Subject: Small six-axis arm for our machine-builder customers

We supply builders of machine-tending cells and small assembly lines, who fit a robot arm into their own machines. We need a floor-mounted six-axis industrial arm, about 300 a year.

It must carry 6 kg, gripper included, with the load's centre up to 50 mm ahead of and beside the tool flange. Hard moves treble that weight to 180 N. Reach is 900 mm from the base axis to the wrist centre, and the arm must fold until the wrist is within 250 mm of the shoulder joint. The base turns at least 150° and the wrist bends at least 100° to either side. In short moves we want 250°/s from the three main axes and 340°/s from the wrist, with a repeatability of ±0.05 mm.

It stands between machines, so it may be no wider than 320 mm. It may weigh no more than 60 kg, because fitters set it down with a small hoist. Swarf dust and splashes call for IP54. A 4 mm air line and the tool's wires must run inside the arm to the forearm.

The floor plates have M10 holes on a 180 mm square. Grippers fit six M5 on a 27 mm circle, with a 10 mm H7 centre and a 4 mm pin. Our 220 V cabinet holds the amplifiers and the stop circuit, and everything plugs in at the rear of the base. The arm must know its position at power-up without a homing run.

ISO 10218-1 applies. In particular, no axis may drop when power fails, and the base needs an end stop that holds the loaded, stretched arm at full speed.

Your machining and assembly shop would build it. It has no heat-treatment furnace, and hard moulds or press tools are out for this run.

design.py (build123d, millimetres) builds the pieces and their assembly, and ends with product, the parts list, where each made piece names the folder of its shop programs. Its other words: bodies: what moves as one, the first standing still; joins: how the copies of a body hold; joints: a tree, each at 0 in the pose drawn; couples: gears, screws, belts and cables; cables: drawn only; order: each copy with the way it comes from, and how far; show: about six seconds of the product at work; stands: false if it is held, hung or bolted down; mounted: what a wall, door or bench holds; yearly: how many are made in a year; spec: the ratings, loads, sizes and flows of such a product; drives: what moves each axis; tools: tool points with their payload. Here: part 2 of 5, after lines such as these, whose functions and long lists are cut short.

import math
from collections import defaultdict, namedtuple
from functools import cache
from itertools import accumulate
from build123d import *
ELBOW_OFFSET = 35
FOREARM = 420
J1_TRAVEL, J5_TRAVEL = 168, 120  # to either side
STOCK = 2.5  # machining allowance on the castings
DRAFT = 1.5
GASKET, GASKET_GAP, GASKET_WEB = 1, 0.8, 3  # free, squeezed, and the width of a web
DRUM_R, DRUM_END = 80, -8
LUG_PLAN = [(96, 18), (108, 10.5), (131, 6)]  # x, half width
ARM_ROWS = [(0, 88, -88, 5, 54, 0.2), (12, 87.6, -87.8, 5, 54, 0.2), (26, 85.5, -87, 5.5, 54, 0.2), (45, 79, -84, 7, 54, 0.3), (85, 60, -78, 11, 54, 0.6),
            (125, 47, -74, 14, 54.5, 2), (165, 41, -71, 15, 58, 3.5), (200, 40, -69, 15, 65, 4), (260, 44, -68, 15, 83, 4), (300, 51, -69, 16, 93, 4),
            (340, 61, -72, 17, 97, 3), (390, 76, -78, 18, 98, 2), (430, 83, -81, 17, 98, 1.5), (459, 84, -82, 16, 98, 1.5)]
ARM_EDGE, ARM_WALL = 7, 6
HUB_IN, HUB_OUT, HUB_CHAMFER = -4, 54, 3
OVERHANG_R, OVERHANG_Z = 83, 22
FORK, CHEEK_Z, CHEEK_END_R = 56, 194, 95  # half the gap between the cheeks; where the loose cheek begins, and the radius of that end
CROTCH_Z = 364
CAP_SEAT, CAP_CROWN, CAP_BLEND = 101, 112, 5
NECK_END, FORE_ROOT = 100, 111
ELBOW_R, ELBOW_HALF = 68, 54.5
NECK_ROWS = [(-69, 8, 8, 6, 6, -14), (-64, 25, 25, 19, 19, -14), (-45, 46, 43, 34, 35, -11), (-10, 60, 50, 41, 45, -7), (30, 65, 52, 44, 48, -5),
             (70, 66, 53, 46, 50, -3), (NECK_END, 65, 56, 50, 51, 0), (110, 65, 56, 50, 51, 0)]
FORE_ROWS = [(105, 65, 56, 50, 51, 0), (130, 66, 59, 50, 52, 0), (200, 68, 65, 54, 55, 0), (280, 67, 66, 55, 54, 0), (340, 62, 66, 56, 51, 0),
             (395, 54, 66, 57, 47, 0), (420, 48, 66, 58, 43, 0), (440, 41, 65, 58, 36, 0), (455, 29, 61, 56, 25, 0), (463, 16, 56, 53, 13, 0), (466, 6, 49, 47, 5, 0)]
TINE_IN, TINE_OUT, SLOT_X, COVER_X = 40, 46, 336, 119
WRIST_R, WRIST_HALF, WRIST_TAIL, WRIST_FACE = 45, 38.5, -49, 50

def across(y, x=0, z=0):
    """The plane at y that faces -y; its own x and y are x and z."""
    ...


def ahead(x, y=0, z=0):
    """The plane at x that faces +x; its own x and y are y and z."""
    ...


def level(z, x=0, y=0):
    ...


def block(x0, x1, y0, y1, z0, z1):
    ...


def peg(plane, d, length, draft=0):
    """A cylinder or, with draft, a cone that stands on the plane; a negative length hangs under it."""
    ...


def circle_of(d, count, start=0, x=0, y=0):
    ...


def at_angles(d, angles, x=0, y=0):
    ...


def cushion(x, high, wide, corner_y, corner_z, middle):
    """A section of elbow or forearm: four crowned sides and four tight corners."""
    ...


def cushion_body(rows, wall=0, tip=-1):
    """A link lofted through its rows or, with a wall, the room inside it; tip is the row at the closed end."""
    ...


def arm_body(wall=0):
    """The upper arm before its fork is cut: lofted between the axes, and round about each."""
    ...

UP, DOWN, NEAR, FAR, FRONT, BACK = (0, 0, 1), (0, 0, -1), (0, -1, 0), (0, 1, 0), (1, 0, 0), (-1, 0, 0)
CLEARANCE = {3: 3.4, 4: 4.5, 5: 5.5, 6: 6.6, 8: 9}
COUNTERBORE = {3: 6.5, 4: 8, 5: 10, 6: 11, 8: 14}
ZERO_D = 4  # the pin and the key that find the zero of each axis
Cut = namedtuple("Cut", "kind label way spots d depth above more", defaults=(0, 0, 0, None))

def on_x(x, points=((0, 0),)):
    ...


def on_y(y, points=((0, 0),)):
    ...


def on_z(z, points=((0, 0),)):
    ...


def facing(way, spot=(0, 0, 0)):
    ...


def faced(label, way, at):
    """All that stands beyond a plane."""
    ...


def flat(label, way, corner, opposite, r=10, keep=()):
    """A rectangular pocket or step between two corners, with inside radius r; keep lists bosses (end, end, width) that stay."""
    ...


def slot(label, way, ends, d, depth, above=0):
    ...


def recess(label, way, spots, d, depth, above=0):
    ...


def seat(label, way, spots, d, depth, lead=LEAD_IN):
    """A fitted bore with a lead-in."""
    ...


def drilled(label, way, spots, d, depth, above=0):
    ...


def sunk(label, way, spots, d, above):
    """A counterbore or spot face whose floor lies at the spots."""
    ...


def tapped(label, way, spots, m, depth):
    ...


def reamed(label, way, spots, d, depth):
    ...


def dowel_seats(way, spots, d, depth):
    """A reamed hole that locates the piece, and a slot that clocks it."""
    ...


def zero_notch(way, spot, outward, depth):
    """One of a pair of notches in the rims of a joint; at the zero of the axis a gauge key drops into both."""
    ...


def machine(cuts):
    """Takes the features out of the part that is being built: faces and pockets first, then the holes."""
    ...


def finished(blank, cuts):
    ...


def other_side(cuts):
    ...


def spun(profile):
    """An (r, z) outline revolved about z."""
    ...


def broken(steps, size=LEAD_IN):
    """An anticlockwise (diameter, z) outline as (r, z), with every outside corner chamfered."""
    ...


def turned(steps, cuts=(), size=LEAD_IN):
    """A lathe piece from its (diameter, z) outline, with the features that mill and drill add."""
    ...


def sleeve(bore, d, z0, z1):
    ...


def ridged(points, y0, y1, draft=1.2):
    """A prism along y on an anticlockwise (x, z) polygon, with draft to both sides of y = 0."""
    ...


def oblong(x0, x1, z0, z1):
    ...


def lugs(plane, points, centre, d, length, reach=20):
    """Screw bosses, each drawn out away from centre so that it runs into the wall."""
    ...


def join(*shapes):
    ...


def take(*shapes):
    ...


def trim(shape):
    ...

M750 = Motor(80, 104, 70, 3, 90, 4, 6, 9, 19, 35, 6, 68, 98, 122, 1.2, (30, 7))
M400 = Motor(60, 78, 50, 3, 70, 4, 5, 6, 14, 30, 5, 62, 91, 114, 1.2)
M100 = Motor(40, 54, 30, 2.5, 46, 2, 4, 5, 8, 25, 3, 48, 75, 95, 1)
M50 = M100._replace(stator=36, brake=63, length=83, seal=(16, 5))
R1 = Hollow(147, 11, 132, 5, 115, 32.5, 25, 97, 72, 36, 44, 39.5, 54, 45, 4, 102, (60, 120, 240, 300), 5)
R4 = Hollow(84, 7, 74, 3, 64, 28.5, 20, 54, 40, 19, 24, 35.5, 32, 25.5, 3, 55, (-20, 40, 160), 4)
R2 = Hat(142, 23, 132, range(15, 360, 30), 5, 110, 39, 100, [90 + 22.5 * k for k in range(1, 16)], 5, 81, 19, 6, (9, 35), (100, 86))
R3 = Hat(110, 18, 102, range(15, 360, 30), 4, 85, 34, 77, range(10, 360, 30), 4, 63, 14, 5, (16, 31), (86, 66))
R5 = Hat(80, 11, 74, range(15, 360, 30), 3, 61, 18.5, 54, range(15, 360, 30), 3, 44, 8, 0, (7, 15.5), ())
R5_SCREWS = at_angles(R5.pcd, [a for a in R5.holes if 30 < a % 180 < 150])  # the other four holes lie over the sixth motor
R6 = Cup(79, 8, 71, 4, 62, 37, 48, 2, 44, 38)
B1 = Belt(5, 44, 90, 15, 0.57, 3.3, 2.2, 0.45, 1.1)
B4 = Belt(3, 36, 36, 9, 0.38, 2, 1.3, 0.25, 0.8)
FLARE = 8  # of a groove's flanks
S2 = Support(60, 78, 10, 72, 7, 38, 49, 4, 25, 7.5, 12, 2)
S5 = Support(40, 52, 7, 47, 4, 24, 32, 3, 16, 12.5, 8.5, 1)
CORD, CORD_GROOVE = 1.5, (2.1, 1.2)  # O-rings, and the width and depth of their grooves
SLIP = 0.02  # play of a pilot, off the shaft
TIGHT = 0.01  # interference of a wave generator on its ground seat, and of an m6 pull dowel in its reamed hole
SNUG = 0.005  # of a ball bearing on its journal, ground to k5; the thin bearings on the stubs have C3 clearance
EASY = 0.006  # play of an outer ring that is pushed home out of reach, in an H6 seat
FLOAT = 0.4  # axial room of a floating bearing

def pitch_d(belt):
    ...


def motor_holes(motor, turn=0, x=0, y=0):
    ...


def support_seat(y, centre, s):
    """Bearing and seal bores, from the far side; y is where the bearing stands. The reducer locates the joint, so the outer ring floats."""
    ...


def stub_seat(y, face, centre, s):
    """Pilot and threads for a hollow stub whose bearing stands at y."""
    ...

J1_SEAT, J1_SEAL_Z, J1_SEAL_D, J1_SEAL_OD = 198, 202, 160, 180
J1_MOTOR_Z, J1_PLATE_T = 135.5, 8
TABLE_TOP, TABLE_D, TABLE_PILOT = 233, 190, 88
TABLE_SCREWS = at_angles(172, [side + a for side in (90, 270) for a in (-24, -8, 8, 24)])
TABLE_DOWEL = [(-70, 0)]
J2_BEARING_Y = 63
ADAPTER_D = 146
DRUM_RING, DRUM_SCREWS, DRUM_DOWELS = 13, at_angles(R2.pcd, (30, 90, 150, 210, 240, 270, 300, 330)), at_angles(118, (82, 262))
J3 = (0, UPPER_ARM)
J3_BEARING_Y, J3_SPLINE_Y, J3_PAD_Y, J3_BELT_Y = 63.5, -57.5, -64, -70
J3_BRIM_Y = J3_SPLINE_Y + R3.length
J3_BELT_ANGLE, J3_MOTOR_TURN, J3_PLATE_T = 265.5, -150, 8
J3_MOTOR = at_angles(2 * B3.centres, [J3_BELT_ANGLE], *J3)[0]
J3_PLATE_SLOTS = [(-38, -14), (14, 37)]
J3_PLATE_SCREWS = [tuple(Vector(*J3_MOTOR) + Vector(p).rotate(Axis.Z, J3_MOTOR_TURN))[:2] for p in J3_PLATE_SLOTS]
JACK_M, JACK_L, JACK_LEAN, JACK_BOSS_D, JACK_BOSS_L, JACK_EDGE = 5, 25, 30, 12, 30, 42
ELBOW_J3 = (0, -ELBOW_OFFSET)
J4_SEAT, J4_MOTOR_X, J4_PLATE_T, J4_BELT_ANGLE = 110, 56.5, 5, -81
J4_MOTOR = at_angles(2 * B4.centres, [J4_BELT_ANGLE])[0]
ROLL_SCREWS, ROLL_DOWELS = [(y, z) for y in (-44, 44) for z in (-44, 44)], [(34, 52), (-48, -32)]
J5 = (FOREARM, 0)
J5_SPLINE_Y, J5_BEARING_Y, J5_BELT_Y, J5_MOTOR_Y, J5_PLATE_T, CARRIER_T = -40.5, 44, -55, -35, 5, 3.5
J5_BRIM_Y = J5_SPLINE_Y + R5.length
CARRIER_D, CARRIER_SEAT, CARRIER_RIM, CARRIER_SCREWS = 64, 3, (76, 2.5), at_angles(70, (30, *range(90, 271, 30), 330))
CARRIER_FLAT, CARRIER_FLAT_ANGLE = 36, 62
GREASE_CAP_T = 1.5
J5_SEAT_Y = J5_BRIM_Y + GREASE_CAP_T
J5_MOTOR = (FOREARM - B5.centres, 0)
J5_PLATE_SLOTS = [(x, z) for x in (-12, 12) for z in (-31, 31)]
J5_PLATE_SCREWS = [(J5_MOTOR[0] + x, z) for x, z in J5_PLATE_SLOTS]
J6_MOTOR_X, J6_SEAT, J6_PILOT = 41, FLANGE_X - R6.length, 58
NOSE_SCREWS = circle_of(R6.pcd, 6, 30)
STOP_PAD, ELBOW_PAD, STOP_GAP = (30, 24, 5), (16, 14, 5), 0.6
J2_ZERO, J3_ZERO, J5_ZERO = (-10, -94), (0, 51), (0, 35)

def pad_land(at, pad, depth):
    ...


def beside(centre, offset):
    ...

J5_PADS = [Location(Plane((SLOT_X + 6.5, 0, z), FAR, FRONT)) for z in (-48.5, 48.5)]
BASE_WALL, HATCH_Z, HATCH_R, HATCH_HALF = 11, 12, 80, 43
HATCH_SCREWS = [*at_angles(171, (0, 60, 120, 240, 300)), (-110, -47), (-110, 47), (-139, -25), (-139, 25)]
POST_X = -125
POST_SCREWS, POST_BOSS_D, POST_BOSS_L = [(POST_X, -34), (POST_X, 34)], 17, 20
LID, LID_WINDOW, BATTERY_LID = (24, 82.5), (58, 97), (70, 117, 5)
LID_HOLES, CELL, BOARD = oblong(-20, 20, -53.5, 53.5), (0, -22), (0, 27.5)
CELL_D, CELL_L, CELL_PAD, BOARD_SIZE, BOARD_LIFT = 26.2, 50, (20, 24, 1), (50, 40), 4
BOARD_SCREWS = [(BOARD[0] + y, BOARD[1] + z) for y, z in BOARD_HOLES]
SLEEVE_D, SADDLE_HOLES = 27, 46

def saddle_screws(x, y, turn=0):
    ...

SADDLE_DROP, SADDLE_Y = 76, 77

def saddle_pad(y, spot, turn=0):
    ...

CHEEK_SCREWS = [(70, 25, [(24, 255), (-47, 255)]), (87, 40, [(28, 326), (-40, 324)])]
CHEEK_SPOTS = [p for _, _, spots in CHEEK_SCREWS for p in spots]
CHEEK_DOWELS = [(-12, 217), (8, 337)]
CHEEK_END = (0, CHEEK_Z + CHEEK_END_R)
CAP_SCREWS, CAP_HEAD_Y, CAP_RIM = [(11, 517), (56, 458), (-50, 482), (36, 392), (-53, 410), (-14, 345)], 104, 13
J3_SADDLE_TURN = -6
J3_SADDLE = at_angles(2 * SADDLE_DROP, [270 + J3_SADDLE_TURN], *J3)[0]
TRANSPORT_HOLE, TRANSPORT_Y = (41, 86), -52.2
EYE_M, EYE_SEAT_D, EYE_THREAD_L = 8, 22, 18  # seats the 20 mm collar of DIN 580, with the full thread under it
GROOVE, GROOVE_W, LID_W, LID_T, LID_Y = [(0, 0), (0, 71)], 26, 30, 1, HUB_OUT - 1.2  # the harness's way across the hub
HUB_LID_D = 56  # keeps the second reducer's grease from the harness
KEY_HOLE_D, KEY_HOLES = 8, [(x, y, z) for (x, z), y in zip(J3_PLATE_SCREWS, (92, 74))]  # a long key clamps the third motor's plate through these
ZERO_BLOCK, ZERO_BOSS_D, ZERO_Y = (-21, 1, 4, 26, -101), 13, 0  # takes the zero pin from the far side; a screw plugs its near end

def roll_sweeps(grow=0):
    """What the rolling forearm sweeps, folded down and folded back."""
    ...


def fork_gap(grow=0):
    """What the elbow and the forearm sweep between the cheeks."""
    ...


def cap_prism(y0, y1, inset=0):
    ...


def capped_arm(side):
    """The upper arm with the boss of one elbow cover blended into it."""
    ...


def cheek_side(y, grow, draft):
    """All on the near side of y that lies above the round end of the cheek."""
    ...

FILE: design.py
@cache
def upper_arm_outer():
    rim, x0, x1, y0, y1, tip = ARM_ROWS[0][1] - HUB_CHAMFER, *ZERO_BLOCK
    bevel = spun([(rim - 4, 4), (rim + 10, -10), (rim + 10, 4)]).moved(Location(across(HUB_IN)))
    with BuildPart() as arm:
        join(capped_arm(1))
        with BuildSketch(Plane.YZ):  # the hub is half as wide as the arm
            Polygon((HUB_IN - STOCK, -120), (HUB_IN - STOCK, OVERHANG_Z), (-80, OVERHANG_Z + 2), (-80, -120), align=None)
        extrude(amount=120, both=True, mode=Mode.SUBTRACT, clean=False)
        take(cheek_side(-FORK - STOCK, -STOCK, -DRAFT), bevel & block(-120, 120, -20, 20, -120, OVERHANG_Z - 4))
        take(peg(across(HUB_IN - STOCK), 2 * OVERHANG_R, 70, -1.1), peg(across(-10), 146, -36.5, DRAFT), peg(across(20), R2.spline_d - 4, -16.5, DRAFT))
        join(block(x0, x1, y0, y1, tip, -80), peg(across(y0 + 1, *J2_ZERO), ZERO_BOSS_D, y0 + 2 - ZERO_Y))
    return arm.part


@cache
def upper_arm_room():
    with BuildPart() as room:
        join(arm_body(ARM_WALL))
        trim(block(-120, 120, -FORK - 5.5, 120, 45, 600))
        take(peg(across(70), 2 * (OVERHANG_R + ARM_WALL), 140), fork_gap(5), cap_prism(86, 110, -4))
        take(peg(across(FORK, *J3), S2.od + 14, FORK - J3_BEARING_Y - S2.width - STOCK), saddle_pad(FORK, J3_SADDLE, J3_SADDLE_TURN))
        take(lugs(across(-34), CHEEK_SPOTS, lambda x, z: (-10, z), 14, 40, 30), block(-90, 90, -43, -90, CHEEK_Z - 7, CHEEK_Z + 30))
        take(*[peg(across(side * 28, *TRANSPORT_HOLE), 26, -side * 30) for side in (-1, 1)], lugs(across(-46), CHEEK_DOWELS[1:], (8, 0), 10, 20))
        join(cap_prism(84, 118, CAP_RIM), block(-18, 18, 34, 47, 63, 100))  # hand hole, and the harness tunnel from the hub
        join(peg(across(FORK - 5, *J3), S2.seal_od - 2 * STOCK, -35), fork_gap())
    return room.part


def upper_arm_cuts():
    hub_screws, eye = at_angles(R2.spline_pcd, R2.spline_holes), on_y(TRANSPORT_Y, [TRANSPORT_HOLE])
    transport = [sunk("seat of the lifting eye", NEAR, eye, EYE_SEAT_D, 3), tapped("lifting eye", NEAR, eye, EYE_M, EYE_THREAD_L)]
    return [
        flat("seat of the cheek", NEAR, (-100, -FORK, CHEEK_END[1]), (100, -70, CROTCH_Z + 15)),
        recess("round end of the seat", NEAR, on_y(-FORK, [CHEEK_END]), 2 * CHEEK_END_R + 1.2, 0, 12),
        tapped("cheek screws", NEAR, on_y(-FORK, CHEEK_SPOTS), 6, 25),
        reamed("cheek dowels", NEAR, on_y(-FORK, CHEEK_DOWELS), 4, 5.5),
        flat("rim of the hub", NEAR, (-115, HUB_IN, -115), (115, HUB_IN - 18, OVERHANG_Z - 1)),
        recess("rim under the overhang", NEAR, on_y(HUB_IN), 2 * OVERHANG_R - 2, 0, STOCK + 1),
        recess("room of the reducer", NEAR, on_y(HUB_IN), 150, 33),
        recess("room of the circular spline", NEAR, on_y(HUB_IN + 33), R2.spline_d + 10, 4),
        seat("circular spline seat", NEAR, on_y(HUB_IN + 37), R2.spline_d, R2.length - HUB_IN - 37),
        recess("way for the cutter of the stub pilot", NEAR, on_y(R2.length), S2.bore, HUB_OUT + 0.5 - R2.length),
        *transport, *other_side(transport),
        sunk("head of the plug screw", NEAR, on_y(ZERO_Y, [J2_ZERO]), COUNTERBORE[4], 1),
        tapped("plug screw", NEAR, on_y(ZERO_Y, [J2_ZERO]), 4, 9.5),
        reamed("zero pin of the second axis", FAR, on_y(ZERO_BLOCK[3], [J2_ZERO]), ZERO_D, 7),
        faced("cover seat", FAR, CAP_SEAT),
        tapped("cover screws", FAR, on_y(CAP_SEAT, CAP_SCREWS), 4, 9),
        recess("bearing boss", FAR, on_y(J3_BEARING_Y + S2.width, [J3]), S2.od + 15, 0, STOCK + 1),
        *support_seat(J3_BEARING_Y, J3, S2),
        reamed("zero pin of the third axis", FAR, on_y(FORK + ARM_WALL, beside(J3, J3_ZERO)), ZERO_D, ARM_WALL + 0.5),
        slot("saddle pad", FAR, on_y(SADDLE_Y, saddle_screws(*J3_SADDLE, J3_SADDLE_TURN)), 20, 0, CAP_SEAT - SADDLE_Y + 1),
        tapped("saddle screws", FAR, on_y(SADDLE_Y, saddle_screws(*J3_SADDLE, J3_SADDLE_TURN)), 4, 9),
        *stub_seat(J2_BEARING_Y, HUB_OUT, (0, 0), S2),
        slot("harness groove", FAR, on_y(HUB_OUT, GROOVE), GROOVE_W, 12.5, 1),
        slot("seat of the groove lid", FAR, on_y(HUB_OUT, GROOVE), LID_W, HUB_OUT - LID_Y, 1),
        *[sunk("seat of a key plug", FAR, [spot], KEY_HOLE_D + 4, 5) for spot in KEY_HOLES],
        *[drilled("key hole", FAR, [spot], KEY_HOLE_D, 7) for spot in KEY_HOLES],
        sunk("reducer screw heads", FAR, on_y(R2.length + 9, hub_screws), COUNTERBORE[5], 7),
        drilled("reducer screws", FAR, on_y(R2.length + 9, hub_screws), CLEARANCE[5], 9.5),
    ]


def make_upper_arm():
    return finished(upper_arm_outer() - upper_arm_room(), upper_arm_cuts())


def jack_mouth():
    """The face of the jack screw's boss; the rim of the screw's flat point bears on the middle of the plate's edge."""
    up_belt = Vector(*on_y(0, at_angles(2, [J3_BELT_ANGLE + 180])))
    lean = math.radians(JACK_LEAN)
    way, rim = up_belt * math.cos(lean) + Vector(NEAR) * math.sin(lean), up_belt * math.sin(lean) + Vector(FAR) * math.cos(lean)
    touch = Vector(*on_y(J3_PLATE_T / 2 - FORK, [J3_MOTOR])) + up_belt * JACK_EDGE
    return facing(tuple(way), touch + rim * 0.38 * JACK_M + way * JACK_BOSS_L)


@cache
def cheek_outer():
    with BuildPart() as cheek:
        join(capped_arm(-1))
        trim(cheek_side(STOCK - FORK, STOCK, DRAFT))
    return cheek.part


@cache
def cheek_room():
    with BuildPart() as room:
        join(arm_body(ARM_WALL), arm_body(ARM_WALL - 2) & peg(across(-FORK, *J3_MOTOR), 46, 40))  # the belt passes over its motor's pulley
        trim(block(-120, 120, -FORK - ARM_WALL, -120, 244, 600))
        take(cap_prism(-86, -110, -4), peg(across(-FORK, *J3), 92, STOCK - FORK - J3_PAD_Y), lugs(across(-FORK), CHEEK_SPOTS, lambda x, z: (-10, z), 16, 50, 30))
        take(*roll_sweeps(4), peg(jack_mouth(), JACK_BOSS_D, -JACK_BOSS_L))
        join(cap_prism(-84, -118, CAP_RIM), peg(across(-66, *J3_MOTOR), 44, -12.5), peg(across(STOCK - FORK, *J3_MOTOR), 44, -18, 3))
        join(*[sweep & ridged(oblong(-85, 85, 270, 400), -80, 0) & block(-90, 90, -90, -40, 0, 600) for sweep in roll_sweeps()])
    return room.part


def cheek_cuts():
    jack = jack_mouth()
    return [
        faced("cover seat", NEAR, -CAP_SEAT),
        tapped("cover screws", NEAR, on_y(-CAP_SEAT, CAP_SCREWS), 4, 9),
        recess("reducer pad", NEAR, on_y(J3_PAD_Y, [J3]), 93, 0, STOCK + 1),
        *[sunk("cheek screw heads", NEAR, on_y(-y, spots), COUNTERBORE[6], 14) for y, _, spots in CHEEK_SCREWS],
        faced("inner face", FAR, -FORK),
        flat("round end", FAR, (-100, -72, CHEEK_Z - 25), (100, -50, CHEEK_Z + 45), keep=[(*on_y(-72, [CHEEK_END] * 2), 2 * CHEEK_END_R)]),
        seat("circular spline seat", FAR, on_y(-FORK, [J3]), R3.spline_d, -FORK - J3_SPLINE_Y),
        drilled("shaft hole", FAR, on_y(J3_SPLINE_Y, [J3]), 17, 7),
        seat("bearing seat", FAR, on_y(J3_SPLINE_Y, [J3]), B6801.od + EASY, B6801.width),
        drilled("reducer screws", FAR, on_y(J3_SPLINE_Y, at_angles(R3.spline_pcd, R3.spline_holes, *J3)), CLEARANCE[4], 7),
        drilled("cheek screws", FAR, on_y(-FORK, CHEEK_SPOTS), CLEARANCE[6], 32),
        *dowel_seats(FAR, on_y(-FORK, CHEEK_DOWELS[::-1]), 4, 5.5),
        tapped("motor plate screws", FAR, on_y(-FORK, J3_PLATE_SCREWS), 4, 12),
        tapped("jack screw", tuple(jack.z_dir), [tuple(jack.origin)], JACK_M, JACK_BOSS_L),
    ]


def make_cheek():
    return finished(cheek_outer() - cheek_room(), cheek_cuts())


def cap_crown(y):
    """Crowned R330 across the arm and R750 along it."""
    with BuildPart() as crown:
        for along in (-104, 0, 104):
            with BuildSketch(level(434 + along, -4, along ** 2 / (2 * 750) - y)):
                with BuildLine():
                    RadiusArc((90, 12.5), (-90, 12.5), 330)
                    Polyline((-90, 12.5), (-90, 50), (90, 50), (90, 12.5))
                make_face()
        loft()
    return crown.part


@cache
def elbow_cover_outer():
    with BuildPart() as cover:
        join(cap_prism(1 - CAP_SEAT, -120, 0.3))
        trim(cap_crown(CAP_CROWN))
        fillet(cover.edges().sort_by(Axis.Y)[0], 2)
    return cover.part


def elbow_cover_room():
    return cap_prism(-95, -120, CAP_RIM) & cap_crown(CAP_CROWN - 3.5)


def elbow_cover_cuts():
    face = -CAP_SEAT - GASKET_GAP
    return [faced("joint face", FAR, face), drilled("screws", FAR, on_y(face, CAP_SCREWS), CLEARANCE[4], 2.5),
            sunk("screw heads", NEAR, on_y(-CAP_HEAD_Y, CAP_SCREWS), COUNTERBORE[4], 9)]


@cache
def make_elbow_cover_near():
    return finished(elbow_cover_outer() - elbow_cover_room(), elbow_cover_cuts())


def make_elbow_cover_far():
    return mirror(make_elbow_cover_near(), Plane.XZ)


# ---------------------------------------------------------------- elbow
ELBOW_WALL, ELBOW_WEB, WEB_CHAMFER = 4.5, 8, 2  # the chamfer clears the fourth motor's plate


@cache
def elbow_outer():
    side = ELBOW_HALF + STOCK
    with BuildPart() as elbow:
        with BuildSketch(level(-ELBOW_OFFSET)):
            with BuildLine():
                ThreePointArc((ELBOW_R - 3, -side), (ELBOW_R + 2, 0), (ELBOW_R - 3, side))
                Polyline((ELBOW_R - 3, side), (0, side), (0, -side), (ELBOW_R - 3, -side))
            make_face()
        revolve(axis=Axis((0, 0, -ELBOW_OFFSET), FAR))
        join(cushion_body(NECK_ROWS))
        trim(block(-100, NECK_END + STOCK, -90, 90, -120, 90))
        take(peg(across(-side, *ELBOW_J3), R3.od - 3, -ELBOW_HALF - J3_BRIM_Y, DRAFT))
    return elbow.part


@cache
def elbow_room():
    web = J3_BRIM_Y + ELBOW_WEB
    with BuildPart() as room:
        join(cushion_body(NECK_ROWS, ELBOW_WALL, 0), peg(across(48.5, *ELBOW_J3), 2 * ELBOW_R - 14, 48.5 - web))
        take(spun(broken(sleeve(0, R3.od + 10, 0, 60), WEB_CHAMFER)).moved(Location(across(web, *ELBOW_J3))))
        take(peg(across(40, *ELBOW_J3), S2.d + 8, -30), peg(across(43, *beside(ELBOW_J3, J3_ZERO)[0]), 12, -20))
        take(lugs(ahead(NECK_END - 17), ROLL_SCREWS, (0, 0), 12, 40), lugs(ahead(NECK_END - 10), ROLL_DOWELS, (0, 0), 10, 40))
        join(peg(across(35, *ELBOW_J3), S2.bore - 2 * STOCK, -25))
    return room.part


def elbow_cuts():
    return [
        faced("near side", NEAR, -ELBOW_HALF),
        recess("mouth of the reducer seat", NEAR, on_y(-ELBOW_HALF, [ELBOW_J3]), R3.od + 5, ELBOW_HALF + J3_BRIM_Y - R3.ring),
        seat("reducer seat", NEAR, on_y(J3_BRIM_Y - R3.ring, [ELBOW_J3]), R3.od, R3.ring),
        seat("bearing seat", NEAR, on_y(J3_BRIM_Y, [ELBOW_J3]), B6801.od + EASY, B6801.width),
        sunk("relief for the inner ring", NEAR, on_y(J3_BRIM_Y + 5.7, [ELBOW_J3]), 17, 1),
        tapped("reducer screws", NEAR, on_y(J3_BRIM_Y, at_angles(R3.pcd, R3.holes, *ELBOW_J3)), R3.screw, 9.5),
        faced("far side", FAR, ELBOW_HALF),
        *stub_seat(J3_BEARING_Y, ELBOW_HALF, ELBOW_J3, S2),
        recess("cable way", FAR, on_y(J3_BEARING_Y - S2.pilot, [ELBOW_J3]), S2.bore, 13),
        reamed("zero pin", FAR, on_y(ELBOW_HALF, beside(ELBOW_J3, J3_ZERO)), ZERO_D, 5.5),
        faced("front", FRONT, NECK_END),
        tapped("roll plate screws", FRONT, on_x(NECK_END, ROLL_SCREWS), 5, 13),
        reamed("roll plate dowels", FRONT, on_x(NECK_END, ROLL_DOWELS), 4, 5.5),
    ]


def make_elbow():
    return finished(elbow_outer() - elbow_room(), elbow_cuts())


# ---------------------------------------------------------------- forearm and its covers
J4_OUT, ROOT_WALL = J4_SEAT + R4.out, 9
J4_SEAL_X, J4_SEAL_OD, J4_SEAL_W = 122, 76, 5
# cover screws on the near side: where the heads sit, screw length, places; the far cover is the same piece, turned over
SIDE_SCREWS = [(49, 10, [(127, 47), (127, -47), (268, 50), (298, -48)]), (52, 12, [(398, 41), (398, -41)]), (56, 16, [(456, 0)])]
SIDE_SPOTS = [p for _, _, spots in SIDE_SCREWS for p in spots]
PORT_PLATE, PORT_PLATE_Z, PORT_PLATE_T = (222, 310, 17), 58, 4
TOP_PORTS, PORT_SCREWS = [(246, 0), (286, 0)], [(x, y) for x in (228, 304) for y in (-11, 11)]
ROOT_PLUGS, ROOT_PLUG_Z = [(126, -9), (126, 9)], -60
LEAD_SOCKET, LEAD_SOCKET_HOLES = (210, -29), [(-6, -16), (6, -16)]  # the sixth motor's own leads plug in here, under the far cover
NOSE_WAY_X, NOSE_WAY_HALF, NOSE_WAY_Z = (372, 435), 40.6, (26, 62)  # the tines are milled where the rim of the nose swings between them
ACCESS_D, SLOT_WALL = 48, 6  # a driver reaches the fourth axis's screws through the fork while the fifth motor is out


@cache
def forearm_outer():
    face = TINE_OUT + STOCK
    with BuildPart() as forearm:
        join(cushion_body(FORE_ROWS))
        with BuildSketch(Plane.XY):
            Polygon((FORE_ROOT - STOCK, -90), (COVER_X - 0.5, -90), (COVER_X + 1.5, -face), (500, -face), (500, face), (COVER_X + 1.5, face),
                    (COVER_X - 0.5, 90), (FORE_ROOT - STOCK, 90), align=None)
        extrude(amount=90, both=True, mode=Mode.INTERSECT, clean=False)
        join(peg(across(face, *J5), S5.od + 12, TINE_OUT - J5_BEARING_Y - S5.width, 3))
    return forearm.part


@cache
def forearm_room():
    start = J4_OUT + ROOT_WALL + STOCK
    with BuildPart() as room:
        join(cushion_body(FORE_ROWS, 5))
        trim(block(start, SLOT_X - SLOT_WALL, -TINE_IN, TINE_IN, -90, 90))
        take(block(PORT_PLATE[0] - 5, PORT_PLATE[1] + 5, -22, 22, PORT_PLATE_Z - 7, 90))
        for side in (-1, 1):
            take(lugs(across(side * 32), [(x, -side * z) for x, z in SIDE_SPOTS[2:4]], lambda x, z: (x, 0), 10, -side * 15))
        join(ridged(oblong(start, SLOT_X - 12, -42, 42), -58, 58))
        take([block(J5_MOTOR[0] - 20, J5_MOTOR[0] + 20, J5_MOTOR_Y + 8, J5_MOTOR_Y - STOCK, side * 24, side * 80) for side in (-1, 1)])
    with BuildPart() as gap:
        with BuildSketch(Plane.XY), Locations((SLOT_X + 100, 0)):
            RectangleRounded(200, 2 * TINE_IN, 12)
        extrude(amount=90, both=True)
        trim(ridged(oblong(SLOT_X - 10, 480, -74, 74), -50, 50))
        take(*[pad_land(at, STOP_PAD, 8) for at in J5_PADS])
        join(peg(ahead(SLOT_X - SLOT_WALL - 2), ACCESS_D, SLOT_WALL + 4), room.part, peg(across(TINE_IN - 5, *J5), S5.seal_od - 2 * STOCK, -22))
    return Compound([*gap.solids(), peg(ahead(FORE_ROOT - 10), 85, 18.5) + peg(ahead(FORE_ROOT), 70, 14.5)])

def forearm_cuts():
    x0, x1, half = PORT_PLATE
    return [
        flat("near cover seat", NEAR, (COVER_X - GASKET_GAP, -TINE_OUT, -95), (495, -60, 95)),
        flat("seat of the motor plate", NEAR, (J5_MOTOR[0] - 25, J5_MOTOR_Y, -40), (J5_MOTOR[0] + 25, J5_MOTOR_Y - 3, 40), 5),
        tapped("motor plate screws", NEAR, on_y(J5_MOTOR_Y, J5_PLATE_SCREWS), 4, 9.5),
        seat("carrier bore", NEAR, on_y(-TINE_OUT, [J5]), CARRIER_D, 8),
        tapped("carrier screws", NEAR, on_y(-TINE_OUT, [(FOREARM + x, z) for x, z in CARRIER_SCREWS]), 3, 8),
        tapped("near cover screws", NEAR, on_y(-TINE_OUT, SIDE_SPOTS), 3, 8),
        flat("far cover seat", FAR, (COVER_X - GASKET_GAP, TINE_OUT, -95), (495, 60, 95), keep=[(*on_y(TINE_OUT, [J5, J5]), S5.od + 8)]),
        recess("bearing boss", FAR, on_y(J5_BEARING_Y + S5.width, [J5]), S5.od + 12, 0, STOCK + 1),
        *support_seat(J5_BEARING_Y, J5, S5),
        reamed("zero pin", FAR, on_y(TINE_OUT, beside(J5, J5_ZERO)), ZERO_D, TINE_OUT - TINE_IN + 0.5),
        tapped("far cover screws", FAR, on_y(TINE_OUT, [(x, -z) for x, z in SIDE_SPOTS]), 3, 8),
        tapped("lead socket screws", FAR, on_y(TINE_OUT, [beside(LEAD_SOCKET, hole)[0] for hole in LEAD_SOCKET_HOLES]), 3, 8),
        flat("inside of the root wall", FAR, (J4_OUT + ROOT_WALL, -28, -36), (J4_OUT + ROOT_WALL + 22, TINE_OUT + 1, 36)),
        flat("seat of the port plate", UP, (x0 - 0.5, -half - 0.5, PORT_PLATE_Z), (x1 + 0.5, half + 0.5, 69), 5),
        drilled("port holes", UP, on_z(PORT_PLATE_Z, TOP_PORTS), 17, 8),
        tapped("port plate screws", UP, on_z(PORT_PLATE_Z, PORT_SCREWS), 3, 8.5),
        flat("way in for the circular spline", UP, (FOREARM - 10, J5_SPLINE_Y - 0.1, -34), (FOREARM + 60, J5_SPLINE_Y + 22, 56)),
        *[flat("way for the nose", way, *zip(NOSE_WAY_X, (-NOSE_WAY_HALF, NOSE_WAY_HALF), (way[2] * z for z in NOSE_WAY_Z))) for way in (UP, DOWN)],
        sunk("plug heads", DOWN, on_z(ROOT_PLUG_Z, ROOT_PLUGS), COUNTERBORE[5], 7),
        tapped("threads of the zeroing gauge", DOWN, on_z(ROOT_PLUG_Z, ROOT_PLUGS), 5, 12),
        faced("root", BACK, FORE_ROOT),
        recess("room of the reducer flange", BACK, on_x(FORE_ROOT), R4.od + 6, J4_SEAL_X - FORE_ROOT),
        seat("seat of the roll seal", BACK, on_x(J4_SEAL_X), J4_SEAL_OD, J4_OUT - 2 - J4_SEAL_X),
        seat("output pilot", BACK, on_x(J4_OUT - 2), R4.out_d, 2),
        recess("flange of the cable tube", BACK, on_x(J4_OUT), J4_TUBE_FLANGE[0] + 0.2, J4_TUBE_FLANGE[1]),
        drilled("cable tube", BACK, on_x(J4_OUT + 2), 18.5, ROOT_WALL),
        drilled("output screws", BACK, on_x(J4_OUT, circle_of(R4.out_pcd, 12)), CLEARANCE[3], ROOT_WALL + 0.5),
        zero_notch(BACK, (FORE_ROOT, 0, -NECK_ROWS[-1][1]), DOWN, 5),
    ]


def make_forearm():
    return finished(forearm_outer() - forearm_room(), forearm_cuts())


def forearm_side(x, y):
    return Solid.extrude(Face(Wire.make_polygon([(x, y, -90), (x + 1.5, -80, -90), (500, -80, -90), (500, y, -90)])), (0, 0, 180))


def forearm_cover_outer():
    return cushion_body(FORE_ROWS) & forearm_side(COVER_X, 1 - TINE_OUT)


def forearm_cover_room():
    with BuildPart() as room:
        join(cushion_body(FORE_ROWS, 3.5))
        trim(forearm_side(COVER_X + 4, -42))
        take([peg(across(-41, *p), 9.5, 30, -3) for p in SIDE_SPOTS])
    return room.part


def forearm_cover_cuts():
    face = -TINE_OUT - GASKET_GAP
    return [faced("joint face", FAR, face), drilled("screws", FAR, on_y(face, SIDE_SPOTS), CLEARANCE[3], 14),
            *[sunk("screw heads", NEAR, on_y(-y, spots), COUNTERBORE[3], 9) for y, _, spots in SIDE_SCREWS]]


@cache
def make_forearm_cover():
    return finished(forearm_cover_outer() - forearm_cover_room(), forearm_cover_cuts())


# ---------------------------------------------------------------- wrist
@cache
def wrist_outer():
    side = WRIST_HALF + 1.5
    with BuildPart() as wrist:
        with BuildSketch(Plane.XY):  # drum about the fifth axis
            with BuildLine():
                ThreePointArc((WRIST_R - 1, -side), (WRIST_R + 2, 0), (WRIST_R - 1, side))
                Polyline((WRIST_R - 1, side), (0, side), (0, -side), (WRIST_R - 1, -side))
            make_face()
        revolve(axis=Axis.Y)
        with BuildSketch(Plane.XY) as barrel_side:  # barrel about the sixth
            Polygon((WRIST_TAIL - 1, 0), (WRIST_FACE + 3.5, 0), (WRIST_FACE + 2, R6.od / 2), (34, R6.od / 2), (WRIST_TAIL + 2.5, 37), align=None)
            fillet(barrel_side.vertices().sort_by(Axis.X)[1], 16)
        revolve(axis=Axis.X)
    return wrist.part


@cache
def wrist_room():
    with BuildPart() as room:
        with BuildSketch(ahead(WRIST_TAIL + 5.5)):
            Circle(31)
        extrude(amount=31.5 - WRIST_TAIL)
        fillet(room.edges().sort_by(Axis.X)[0], 7)
        trim(block(-60, 60, -23, 40, -22.5, 22.5))
        join(peg(ahead(30), J6_PILOT - 4, 35), peg(across(J5_SEAT_Y - 1.5), R5.od - 3, 28, DRAFT))
    return room.part


def wrist_cuts():
    return [
        faced("near side", NEAR, -WRIST_HALF),
        seat("reducer seat", NEAR, on_y(-WRIST_HALF), R5.od, WRIST_HALF + J5_SEAT_Y),
        tapped("reducer screws", NEAR, on_y(J5_SEAT_Y, R5_SCREWS), R5.screw, 8.5),
        faced("far side", FAR, WRIST_HALF),
        *stub_seat(J5_BEARING_Y, WRIST_HALF, (0, 0), S5),
        recess("cable way", FAR, on_y(J5_BEARING_Y - S5.pilot), S5.bore, 9),
        reamed("zero pin", FAR, on_y(WRIST_HALF, [J5_ZERO]), ZERO_D, 5.5),
        faced("nose", FRONT, WRIST_FACE),
        seat("adapter seat", FRONT, on_x(WRIST_FACE), J6_PILOT, 15),
        tapped("nose screws", FRONT, on_x(WRIST_FACE, NOSE_SCREWS), R6.screw, 10.2),
    ]


def make_wrist():
    return finished(wrist_outer() - wrist_room(), wrist_cuts())


# ---------------------------------------------------------------- turned pieces; outlines are (diameter, z)
J1_OUT = J1_SEAT + R1.out
TABLE_T, TABLE_BOSS = TABLE_TOP - J1_OUT, 3
J1_TUBE_FLANGE, J4_TUBE_FLANGE = (56, 3), (33, 2)
TUBE_PIN = [(24, 0)]  # turns the cable tube with the shoulder
TURNTABLE = [(150, -22), (J1_SEAL_D, -22), (J1_SEAL_D, -2), (TABLE_D, -2), (TABLE_D, TABLE_T), (TABLE_PILOT - SLIP, TABLE_T),
             (TABLE_PILOT - SLIP, TABLE_T + TABLE_BOSS), (R1.bore - 1.8, TABLE_T + TABLE_BOSS), (R1.bore - 1.8, J1_TUBE_FLANGE[1]),
             (J1_TUBE_FLANGE[0] + 0.5, J1_TUBE_FLANGE[1]), (J1_TUBE_FLANGE[0] + 0.5, 0), (R1.out_d, 0), (R1.out_d, -2), (150, -2)]
TURNTABLE_CUTS = [drilled("output screws", UP, on_z(TABLE_T + TABLE_BOSS, circle_of(R1.out_pcd, 12)), CLEARANCE[5], TABLE_T + TABLE_BOSS + 0.5),
                  tapped("shoulder screws", UP, on_z(TABLE_T, TABLE_SCREWS), 6, 14.5), reamed("dowel", UP, on_z(TABLE_T, TABLE_DOWEL), 6, 8),
                  reamed("pin of the cable tube", UP, on_z(TABLE_T + TABLE_BOSS, TUBE_PIN), 3, TABLE_T + 0.5)]


def make_turntable():
    return turned(TURNTABLE, TURNTABLE_CUTS)


def cable_tube(unit, wall, flange, below, above):
    """Lines the spinning bore of a hollow reducer; its flange is trapped on the output."""
    d, (flange_d, flange_t) = unit.bore - (2 if unit is R1 else 1), flange
    return [(d - 2 * wall, -below), (d, -below), (d, 0), (flange_d, 0), (flange_d, flange_t), (d, flange_t), (d, above), (d - 2 * wall, above)]


J1_TUBE, J4_TUBE = cable_tube(R1, 2, J1_TUBE_FLANGE, 83, 15), cable_tube(R4, 1.5, J4_TUBE_FLANGE, 70, ROOT_WALL - 0.5)
J1_TUBE_CUTS = [drilled("pin", UP, on_z(J1_TUBE_FLANGE[1], TUBE_PIN), 3.2, J1_TUBE_FLANGE[1] + 0.5)]


def make_j1_cable_tube():
    return turned(J1_TUBE, J1_TUBE_CUTS)


def make_j4_cable_tube():
    return turned(J4_TUBE)


def pulley_d(belt):
    return round(pitch_d(belt) - 2 * belt.land, 2)


def groove_section(belt):
    """An HTD groove on +x: a round root, flared flanks and rounded tips."""
    rim, root, tip = pulley_d(belt) / 2, belt.groove / 2, belt.tip
    centre, flank, normal = Vector(rim - belt.groove_depth + root, 0), Vector(1, 0).rotate(Axis.Z, FLARE), Vector(0, 1).rotate(Axis.Z, FLARE)
    start = centre + normal * (root + tip)
    pivot = start + flank * (math.sqrt(start.dot(flank) ** 2 - start.length ** 2 + (rim - tip) ** 2) - start.dot(flank))
    out = pivot.normalized()
    with BuildLine() as outline:
        RadiusArc(centre - (root, 0), centre + normal * root, root)
        Line(centre + normal * root, pivot - normal * tip)
        RadiusArc(pivot - normal * tip, out * rim, -tip)
        Polyline(out * rim, out * (rim + 1), (rim + 1, 0))
        mirror(about=Plane.XZ)
    return Face(outline.wire())


def grooves(belt, way, z, length):
    return Cut("teeth", "belt grooves", way, on_z(z), belt.groove, length + 0.3, more=belt)


J1_PULLEY_T, J1_PULLEY_RIM, J4_PULLEY_T = 12, 5.5, 10
J1_PULLEY = [(R1.bore, -J1_PULLEY_T), (pulley_d(B1), -J1_PULLEY_T), (pulley_d(B1), J1_PULLEY_RIM), (R1.in_d, J1_PULLEY_RIM), (R1.in_d, 0), (R1.bore, 0)]
J1_PULLEY_CUTS = [drilled("screws", UP, on_z(0, circle_of(R1.in_pcd, 6)), CLEARANCE[R1.in_screw], J1_PULLEY_T + 0.5),
                  grooves(B1, DOWN, -J1_PULLEY_T, J1_PULLEY_T + J1_PULLEY_RIM)]
J4_PULLEY = [(R4.bore, -J4_PULLEY_T), (pulley_d(B4), -J4_PULLEY_T), (pulley_d(B4), 0), (R4.bore + 2 - SLIP, 0), (R4.bore + 2 - SLIP, 4.5), (R4.bore, 4.5)]
J4_PULLEY_CUTS = [drilled("screws", UP, on_z(0, circle_of(R4.in_pcd, 6)), CLEARANCE[R4.in_screw], J4_PULLEY_T + 0.5),
                  grooves(B4, DOWN, -J4_PULLEY_T, J4_PULLEY_T)]


def make_j1_pulley():
    return turned(J1_PULLEY, J1_PULLEY_CUTS)


def make_j4_pulley():
    return turned(J4_PULLEY, J4_PULLEY_CUTS)


ADAPTER_T, ADAPTER_BORE = -DRUM_END, R2.teeth_d - 1  # the motor draws out through the bore with its wave generator
CRADLE_PLAY = 0.1  # the cradle only brings the adapter near, and the dowels locate it
J2_ADAPTER = [(ADAPTER_BORE, 0), (R2.od, 0), (R2.od, -2), (ADAPTER_D - CRADLE_PLAY, -2), (ADAPTER_D - CRADLE_PLAY, ADAPTER_T), (ADAPTER_BORE, ADAPTER_T)]
J2_ADAPTER_CUTS = [tapped("reducer screws", UP, on_z(ADAPTER_T, at_angles(R2.pcd, R2.holes)), R2.screw, ADAPTER_T + 2),
                   tapped("drum and motor screws", UP, on_z(ADAPTER_T, DRUM_SCREWS + motor_holes(M750)), 6, ADAPTER_T + 2.5),
                   *dowel_seats(UP, on_z(ADAPTER_T, DRUM_DOWELS), 6, ADAPTER_T + 1)]


def make_j2_adapter():
    return turned(J2_ADAPTER, J2_ADAPTER_CUTS)


RING_D, RING_END, RING_CORD, RING_GROOVE_Z = ADAPTER_BORE - SLIP, -0.5, 77, -4.5
CENTRING_RING = sleeve(M750.pilot, RING_D, -ADAPTER_T, RING_END)
RING_GROOVE = sleeve(ADAPTER_BORE - 2 * CORD_GROOVE[1], ADAPTER_BORE, RING_GROOVE_Z, RING_GROOVE_Z + CORD_GROOVE[0])


def make_centring_ring():
    """Centres the second motor in its adapter, clear of the flexspline, and seals the grease in."""
    with BuildPart() as ring:
        add(turned(CENTRING_RING))
        take(spun([(d / 2, z) for d, z in RING_GROOVE]))
    return ring.part


STUB_LEAD_IN = 0.8  # starts under the free lip of the seal


def stub_length(s):
    return s.pilot + s.width + s.head


def stub_outline(s):
    neck, end = s.pilot + s.width, stub_length(s)
    return [(s.bore, 0), (s.d - SLIP, 0), (s.d - SLIP, 3), (s.d + SNUG, 4), (s.d + SNUG, neck), (s.d + 4, neck), (s.d + 4, end), (s.bore, end)]


def stub_cuts(s):
    grip = s.screw_l - 1.5 * s.screw
    heads = on_z(grip, circle_of(s.pcd, 4, 45))
    return [sunk("screw heads", UP, heads, COUNTERBORE[s.screw] - 0.5, stub_length(s) - grip), drilled("screws", UP, heads, CLEARANCE[s.screw], grip + 0.5)]


def make_arm_stub():
    return turned(stub_outline(S2), stub_cuts(S2), STUB_LEAD_IN)


def make_wrist_stub():
    return turned(stub_outline(S5), stub_cuts(S5), STUB_LEAD_IN)


# input shafts, measured from the brim of the reducer; each has a bearing on either side of its wave generator
Ball = namedtuple("Ball", "name d od width ring")
B6801, B688, B686 = Ball(6801, 12, 21, 5, 14.9), Ball(688, 8, 16, 5, 10.6), Ball(686, 6, 13, 5, 8.2)
Key = namedtuple("Key", "shaft width length depth chamfer z")  # DIN 6885 A
J3_KEY = Key(R3.shaft, R3.key, 12, 3, 0.3, 23.5)
J3_PULLEY_KEY = Key(B6801.d, 4, 10, 2.5, 0.2, J3_BRIM_Y - J3_BELT_Y)
J5_PULLEY_KEY = Key(B688.d, 2, 8, 1.2, 0.2, J5_BRIM_Y - J5_BELT_Y)
# A wave generator is drawn into its flexspline when it drives and pushed out when it brakes, so it lies between a collar and a circlip
Circlip = namedtuple("Circlip", "shaft t groove_d groove_w back lug_h lug_w gap hole z")  # DIN 471; z is the face of the hub
J3_CIRCLIP = Circlip(R3.shaft, 1, 13.4, 1.1, 2.1, 3.5, 3.4, 3.3, 1.7, R3.cam[0])
J5_CIRCLIP = Circlip(R5.shaft, 0.8, 7.6, 0.9, 1.5, 3.2, 2.4, 1.8, 1.2, R5.cam[0])


def keyseat(key):
    return slot("keyseat", FRONT, [(key.shaft / 2, 0, key.z + end * (key.length - key.width) / 2) for end in (-1, 1)], key.width, key.depth, 0.5)


def circlip_groove(clip):
    return sleeve(clip.groove_d, clip.shaft + 1, clip.z - clip.groove_w, clip.z)


J3_SHAFT_END = 59
J3_SHAFT = [(0, FLOAT - B6801.width), (B6801.d + SNUG, FLOAT - B6801.width), (B6801.d + SNUG, FLOAT), (R3.shaft + TIGHT, FLOAT), (R3.shaft + TIGHT, R3.cam[1]),
            (17, R3.cam[1]), (17, R3.length - 1), (14.5, R3.length - 1), (14.5, R3.length), (B6801.d + SNUG, R3.length), (B6801.d + SNUG, R3.length + B6801.width),
            (B6801.d - SLIP, R3.length + B6801.width + 1), (B6801.d - SLIP, J3_SHAFT_END), (0, J3_SHAFT_END)]
J3_SHAFT_CUTS = [keyseat(J3_KEY), keyseat(J3_PULLEY_KEY)]
J5_SHAFT_END, J5_FLAT, J5_TAIL_Z, CARRIER_Z = 39, 3.5, 0, R5.length - CARRIER_SEAT
CARRIER_FACE = J5_BRIM_Y + TINE_OUT
CARRIER_FLOOR = CARRIER_FACE + CARRIER_T - 1.2
J5_HEAD_Z, J5_NECK_Z = CARRIER_FLOOR - B688.width, J5_TAIL_Z + B686.width
J5_SHAFT = [(0, J5_TAIL_Z), (B686.d + SNUG, J5_TAIL_Z), (B686.d + SNUG, J5_NECK_Z), (R5.shaft + TIGHT, J5_NECK_Z), (R5.shaft + TIGHT, R5.cam[1]), (10, R5.cam[1]),
            (10, J5_HEAD_Z), (B688.d + SNUG, J5_HEAD_Z), (B688.d + SNUG, CARRIER_FLOOR), (B688.d - SLIP, CARRIER_FLOOR + 1), (B688.d - SLIP, J5_SHAFT_END),
            (0, J5_SHAFT_END)]
J5_SHAFT_CUTS = [slot("flat of the wave generator", FRONT, [(R5.shaft / 2, y, R5.cam[1] - 6) for y in (-8, 8)], 12, R5.shaft / 2 - J5_FLAT, 0.5), keyseat(J5_PULLEY_KEY)]
CARRIER_RIM_Z, CARRIER_TOP = CARRIER_FACE + CARRIER_RIM[1], CARRIER_FACE + CARRIER_T
CARRIER = [(B688.od + EASY, R5.length), (R5.spline_d, R5.length), (R5.spline_d, CARRIER_Z), (CARRIER_D - SLIP, CARRIER_Z), (CARRIER_D - SLIP, CARRIER_FACE),
           (CARRIER_RIM[0], CARRIER_FACE), (CARRIER_RIM[0], CARRIER_RIM_Z), (R5.spline_d, CARRIER_RIM_Z), (R5.spline_d, CARRIER_TOP), (13, CARRIER_TOP),
           (13, CARRIER_FLOOR), (B688.od + EASY, CARRIER_FLOOR)]
CARRIER_CUTS = [drilled("reducer screws", UP, on_z(CARRIER_TOP, at_angles(R5.spline_pcd, R5.spline_holes)), CLEARANCE[3], CARRIER_TOP - R5.length + 0.3),
                drilled("tine screws", UP, on_z(CARRIER_RIM_Z, CARRIER_SCREWS), CLEARANCE[3], CARRIER_RIM[1] + 0.3),
                slot("notch for the cover's boss", UP, [(SIDE_SPOTS[-1][0] - FOREARM + by, 0, CARRIER_TOP) for by in (0, 5)], 12, CARRIER_T + 0.3),
                *[slot("flat for the cover's wall", UP, [tuple(Vector(CARRIER_FLAT + 5, y, CARRIER_RIM_Z).rotate(Axis.Z, side * CARRIER_FLAT_ANGLE)) for y in (-16, 16)],
                       10, CARRIER_RIM[1] + 0.3) for side in (-1, 1)]]
GREASE_CAP = [(10.5, -GREASE_CAP_T), (R5.od - SLIP, -GREASE_CAP_T), (R5.od - SLIP, 0), (36, 0), (36, J5_NECK_Z), (B686.od + EASY, J5_NECK_Z),
              (B686.od + EASY, J5_TAIL_Z - FLOAT / 2), (10.5, J5_TAIL_Z - FLOAT / 2)]
GREASE_CAP_CUTS = [drilled("screws", DOWN, on_z(-GREASE_CAP_T, R5_SCREWS), CLEARANCE[R5.screw], GREASE_CAP_T + 0.3)]


def input_shaft(steps, cuts, clip):
    with BuildPart() as shaft:
        add(turned(steps, cuts))
        take(spun([(d / 2, z) for d, z in circlip_groove(clip)]))
    return shaft.part


def make_j3_shaft():
    return input_shaft(J3_SHAFT, J3_SHAFT_CUTS, J3_CIRCLIP)


def make_j5_shaft():
    return input_shaft(J5_SHAFT, J5_SHAFT_CUTS, J5_CIRCLIP)


def make_grease_cap():
    """Clamped under the rim of the fifth reducer: shuts it off from the sixth motor, and holds the shaft's inner bearing."""
    return turned(GREASE_CAP, GREASE_CAP_CUTS)


def make_bearing_carrier():
    return turned(CARRIER, CARRIER_CUTS)


# the nose, measured from the fifth axis
SMALL_MOTOR_TURN = -90
J6_ADAPTER = [(M50.pilot, J6_MOTOR_X), (J6_PILOT - SLIP, J6_MOTOR_X), (J6_PILOT - SLIP, WRIST_FACE), (R6.od, WRIST_FACE), (R6.od, J6_SEAT),
              (R6.pilot, J6_SEAT), (R6.pilot, J6_SEAT - R6.pilot_h - 0.2), (M50.pilot, J6_SEAT - R6.pilot_h - 0.2)]
J6_ADAPTER_CUTS = [drilled("nose screws", UP, on_z(J6_SEAT, NOSE_SCREWS), CLEARANCE[R6.screw], J6_SEAT - WRIST_FACE + 0.3),
                   zero_notch(UP, (R6.od / 2, 0, J6_SEAT), FRONT, J6_SEAT - WRIST_FACE + 0.3),
                   tapped("motor screws", DOWN, on_z(J6_MOTOR_X, motor_holes(M50, SMALL_MOTOR_TURN)), M50.screw, 6.2)]


def make_j6_adapter():
    return turned(J6_ADAPTER, J6_ADAPTER_CUTS)


# ---------------------------------------------------------------- plates, clamps and gaskets
BELT_TAKE_UP = 4
J1_POSTS, J4_POSTS = at_angles(R1.post_pcd, R1.posts), at_angles(R4.post_pcd, R4.posts)
J1_MOTOR = (-B1.centres, 0)
# slotted motor plates: outline, thickness, motor, its place and turn, slots, their screw and direction, opening round the axis
Plate = namedtuple("Plate", "outline t motor at turn slots screw along opening")
J1_PLATE = Plate([(-131, -41), (-58, -41), (-42, -56), (38, -56), (38, 56), (-42, 56), (-58, 41), (-131, 41)], J1_PLATE_T, M750, J1_MOTOR, 90, J1_POSTS, 5, 0, 58)
JACK_LAND = [tuple(Vector(-JACK_EDGE, y).rotate(Axis.Z, J3_BELT_ANGLE - J3_MOTOR_TURN))[:2] for y in (27, -7)]  # square to the belt
J3_PLATE = Plate([*JACK_LAND, (0, -30), (26.5, -30), (30, -21.5), (30, 30), (24, 44), (3, 44), (-8, 30), (-30, 30), (-46, 8)],
                 J3_PLATE_T, M400, (0, 0), 0, J3_PLATE_SLOTS, 4, J3_BELT_ANGLE - J3_MOTOR_TURN, 0)
J4_PLATE = Plate([(-14, -55), (26, -56), (26, -22), (34, -13), (29, 24), (20, 27), (-32, 19), (-33, 3), (-14, -14.5)], J4_PLATE_T, M100, J4_MOTOR, SMALL_MOTOR_TURN,
                 J4_POSTS, 4, J4_BELT_ANGLE, 34)
J5_PLATE = Plate(oblong(-22, 22, -38, 38), J5_PLATE_T, M100, (0, 0), 90, J5_PLATE_SLOTS, 4, 0, 0)


def plate_blank(plate):
    """A motor plate as the laser leaves it."""
    with BuildPart() as blank:
        with BuildSketch() as outline:
            Polygon(*plate.outline, align=None)
            fillet(outline.vertices(), 4)
            with Locations(plate.at):
                Circle(plate.motor.pilot / 2 - 1, mode=Mode.SUBTRACT)
            if plate.opening:
                Circle(plate.opening / 2, mode=Mode.SUBTRACT)
        extrude(amount=plate.t)
    return blank.part


def plate_cuts(plate):
    return [seat("motor pilot", DOWN, on_z(0, [plate.at]), plate.motor.pilot, plate.t + 0.3),
            tapped("motor screws", DOWN, on_z(0, motor_holes(plate.motor, plate.turn, *plate.at)), plate.motor.screw, plate.t + 2.2),
            *[slot("take-up slot", DOWN, on_z(0, circle_of(BELT_TAKE_UP, 2, plate.along, *p)), CLEARANCE[plate.screw], plate.t + 0.3) for p in plate.slots]]


def make_j1_motor_plate():
    return finished(plate_blank(J1_PLATE), plate_cuts(J1_PLATE))


def make_j3_motor_plate():
    return finished(plate_blank(J3_PLATE), plate_cuts(J3_PLATE))


def make_j4_motor_plate():
    return finished(plate_blank(J4_PLATE), plate_cuts(J4_PLATE))


def make_j5_motor_plate():
    return finished(plate_blank(J5_PLATE), plate_cuts(J5_PLATE))


ROLL_T, ROLL_HEAD = J4_SEAT - NECK_END, 4.5
ROLL_CUTS = [seat("reducer bore", UP, on_z(ROLL_T), R4.body, ROLL_T + 0.3),
             tapped("reducer screws", UP, on_z(ROLL_T, circle_of(R4.pcd, 12)), R4.screw, ROLL_T + 1.2),
             sunk("screw heads", UP, on_z(ROLL_HEAD, ROLL_SCREWS), COUNTERBORE[5], ROLL_T - ROLL_HEAD),
             drilled("screws", UP, on_z(ROLL_HEAD, ROLL_SCREWS), CLEARANCE[5], ROLL_HEAD + 0.3),
             *dowel_seats(UP, on_z(ROLL_T, ROLL_DOWELS), 4, ROLL_T + 0.5),
             zero_notch(UP, (0, -NECK_ROWS[-1][1], ROLL_T), NEAR, 5)]


def roll_outline():
    """The section of the elbow; its sides are milled to the same width, as both pass between the cheeks."""
    with BuildSketch() as outline:
        add(Face(ahead(NECK_END).to_local_coords(cushion(*NECK_ROWS[-2]))))
        Rectangle(2 * ELBOW_HALF, 2 * ELBOW_R, mode=Mode.INTERSECT)
    return outline.face().outer_wire()


def make_roll_plate():
    with BuildPart() as plate:
        extrude(Face(roll_outline()), ROLL_T, dir=UP)
        machine(ROLL_CUTS)
    return plate.part


# The sleeves cushion the lug up to a quarter of full speed. Beyond that the soft steel blade yields at 338 N m. The lug's lower edge is 27 above
# its root, so that takes 12.5 kN, and at most 23 as the steel hardens, where the lug bears 24. Folding by 60 degrees it takes up at least 354 J, and is
# replaced; the loaded, stretched arm brings 240 J at full speed and its motor 60.
POST_L, POST_H, BLADE_T, BLADE_R, POST_FOOT = 20, 66, 14, 3, (88, 12)  # blade thickness and foot
POST_CUTS = [drilled("screws", UP, on_z(POST_FOOT[1], POST_SCREWS), CLEARANCE[8], POST_FOOT[1] + 0.5),
             Cut("countersink", "screw heads", UP, on_z(POST_FOOT[1], POST_SCREWS), 18, 9)]
STOP_SLEEVE_T, STOP_SLEEVE_WEB = 10, 3  # two lie one on the other
WELL_LID = (30, 100, 10)


def make_stop_post():
    with BuildPart() as post:
        with BuildSketch(ahead(POST_X - POST_L / 2)) as tee:
            for size in (POST_FOOT, (BLADE_T, POST_H)):
                Rectangle(*size, align=(Align.CENTER, Align.MIN))
            fillet(tee.vertices().sort_by_distance((0, POST_FOOT[1]))[:2], BLADE_R)
        extrude(amount=POST_L)
        machine(POST_CUTS)
    return post.part


def make_stop_sleeve():
    """Its flanks lie flat against the lug's half a degree past the range."""
    flank = [Vector(x, y).rotate(Axis.Z, J1_TRAVEL + 0.5) for x, y in LUG_PLAN[1:]]
    front, back = (POST_X + end * (POST_L / 2 + STOP_SLEEVE_WEB) for end in (1, -1))
    side = [(front, flank[0].Y + (front - flank[0].X) * (flank[1].Y - flank[0].Y) / (flank[1].X - flank[0].X)), (flank[1].X, flank[1].Y), (back, BLADE_T)]
    with BuildPart() as buffer:
        with BuildSketch() as outline:
            Polygon(*side, *[(x, -y) for x, y in side[::-1]], align=None)
            fillet(outline.vertices(), 1.5)
            with Locations((POST_X, 0)):
                Rectangle(POST_L, BLADE_T, mode=Mode.SUBTRACT)
        extrude(amount=STOP_SLEEVE_T)
    return buffer.part


def make_pad(size):
    with BuildPart() as pad:
        with BuildSketch():
            RectangleRounded(*size[:2], 2)
        extrude(amount=size[2])
    return pad.part


def make_stop_pad():
    return make_pad(STOP_PAD)


def make_well_lid():
    """Keeps dirt out of the well, and tears when the post folds."""
    with BuildPart() as lid:
        add(make_pad(WELL_LID))
        with BuildSketch():
            Rectangle(POST_L, BLADE_T)
        extrude(amount=WELL_LID[2], mode=Mode.SUBTRACT)
    return lid.part


def make_elbow_pad():
    return make_pad(ELBOW_PAD)


def make_cell_pad():
    return make_pad(CELL_PAD)


PORT_CUTS = [tapped("ports M12 x 1", UP, on_z(PORT_PLATE_T, TOP_PORTS), 12, PORT_PLATE_T + 2.5)]


def port_blank():
    x0, x1, half = PORT_PLATE
    with BuildPart() as blank:
        with BuildSketch():
            with Locations(((x0 + x1) / 2, 0)):
                RectangleRounded(x1 - x0, 2 * half, 5)
            with Locations(*PORT_SCREWS):
                Circle(CLEARANCE[3] / 2, mode=Mode.SUBTRACT)
        extrude(amount=PORT_PLATE_T)
    return blank.part


def make_port_plate():
    return finished(port_blank(), PORT_CUTS)


def make_groove_lid():
    with BuildPart() as lid:
        with BuildSketch():
            SlotArc(Edge.make_line(*GROOVE), LID_W - 0.6)
            Circle(S2.d / 2 + 0.3, mode=Mode.SUBTRACT)
        extrude(amount=LID_T)
    return lid.part


def make_hub_lid():
    with BuildPart() as lid:
        with BuildSketch():
            Circle(HUB_LID_D / 2)
        extrude(amount=LID_T)
    return lid.part


LID_CUTS = [tapped("saddle screws", DOWN, on_z(0, saddle_screws(*CELL)), 4, BATTERY_LID[2] + 1.5),
            tapped("board screws", DOWN, on_z(0, BOARD_SCREWS), 3, BATTERY_LID[2] + 1.5)]


def lid_sheet(t, opening):
    with BuildPart() as sheet:
        with BuildSketch():
            RectangleRounded(*BATTERY_LID[:2], 10)
            if opening:
                RectangleRounded(*LID_WINDOW, 3, mode=Mode.SUBTRACT)
            with Locations(*LID_HOLES):
                Circle(CLEARANCE[4] / 2, mode=Mode.SUBTRACT)
        extrude(amount=t)
    return sheet.part


def make_battery_lid():
    return finished(lid_sheet(BATTERY_LID[2], False), LID_CUTS)


def make_lid_gasket():
    return lid_sheet(GASKET, True)


BOTTOM_T = 2


def hatch_sheet(t, opening):
    with BuildPart() as sheet:
        with BuildSketch():
            Circle(HATCH_R + 10)
            with Locations((-97, 0)):
                RectangleRounded(94, 2 * HATCH_HALF + 18, 6)
            if opening:
                Circle(HATCH_R, mode=Mode.SUBTRACT)
                with Locations((-83, 0)):
                    RectangleRounded(100, 2 * HATCH_HALF, 6, mode=Mode.SUBTRACT)
            with Locations(*HATCH_SCREWS):
                Circle(CLEARANCE[4] / 2, mode=Mode.SUBTRACT)
        extrude(amount=t)
    return sheet.part


def make_bottom_plate():
    return hatch_sheet(BOTTOM_T, False)


def make_bottom_gasket():
    return hatch_sheet(GASKET, True)


SADDLE_T, SADDLE_W, SADDLE_L, SADDLE_NIP = 1, 12, 56, 0.04


def make_saddle_clamp():
    r, crown = SLEEVE_D / 2, SLEEVE_D / 2 - SADDLE_NIP
    with BuildPart() as saddle:
        with BuildSketch(Plane.XZ) as side:
            with BuildLine():
                for by, z in ((0, 0), (SADDLE_T, SADDLE_T)):
                    ThreePointArc((-r - by, crown), (0, crown + r + by), (r + by, crown))
                    for end in (-1, 1):
                        FilletPolyline((end * (r + by), crown), (end * (r + by), z), (end * SADDLE_L / 2, z), radius=2 * SADDLE_T - by)
                for end in (-1, 1):
                    Line((end * SADDLE_L / 2, 0), (end * SADDLE_L / 2, SADDLE_T))
            make_face()
        extrude(side.sketch, SADDLE_W / 2, both=True)
        with Locations(*saddle_screws(0, 0)):
            Hole(CLEARANCE[4] / 2)
    return saddle.part
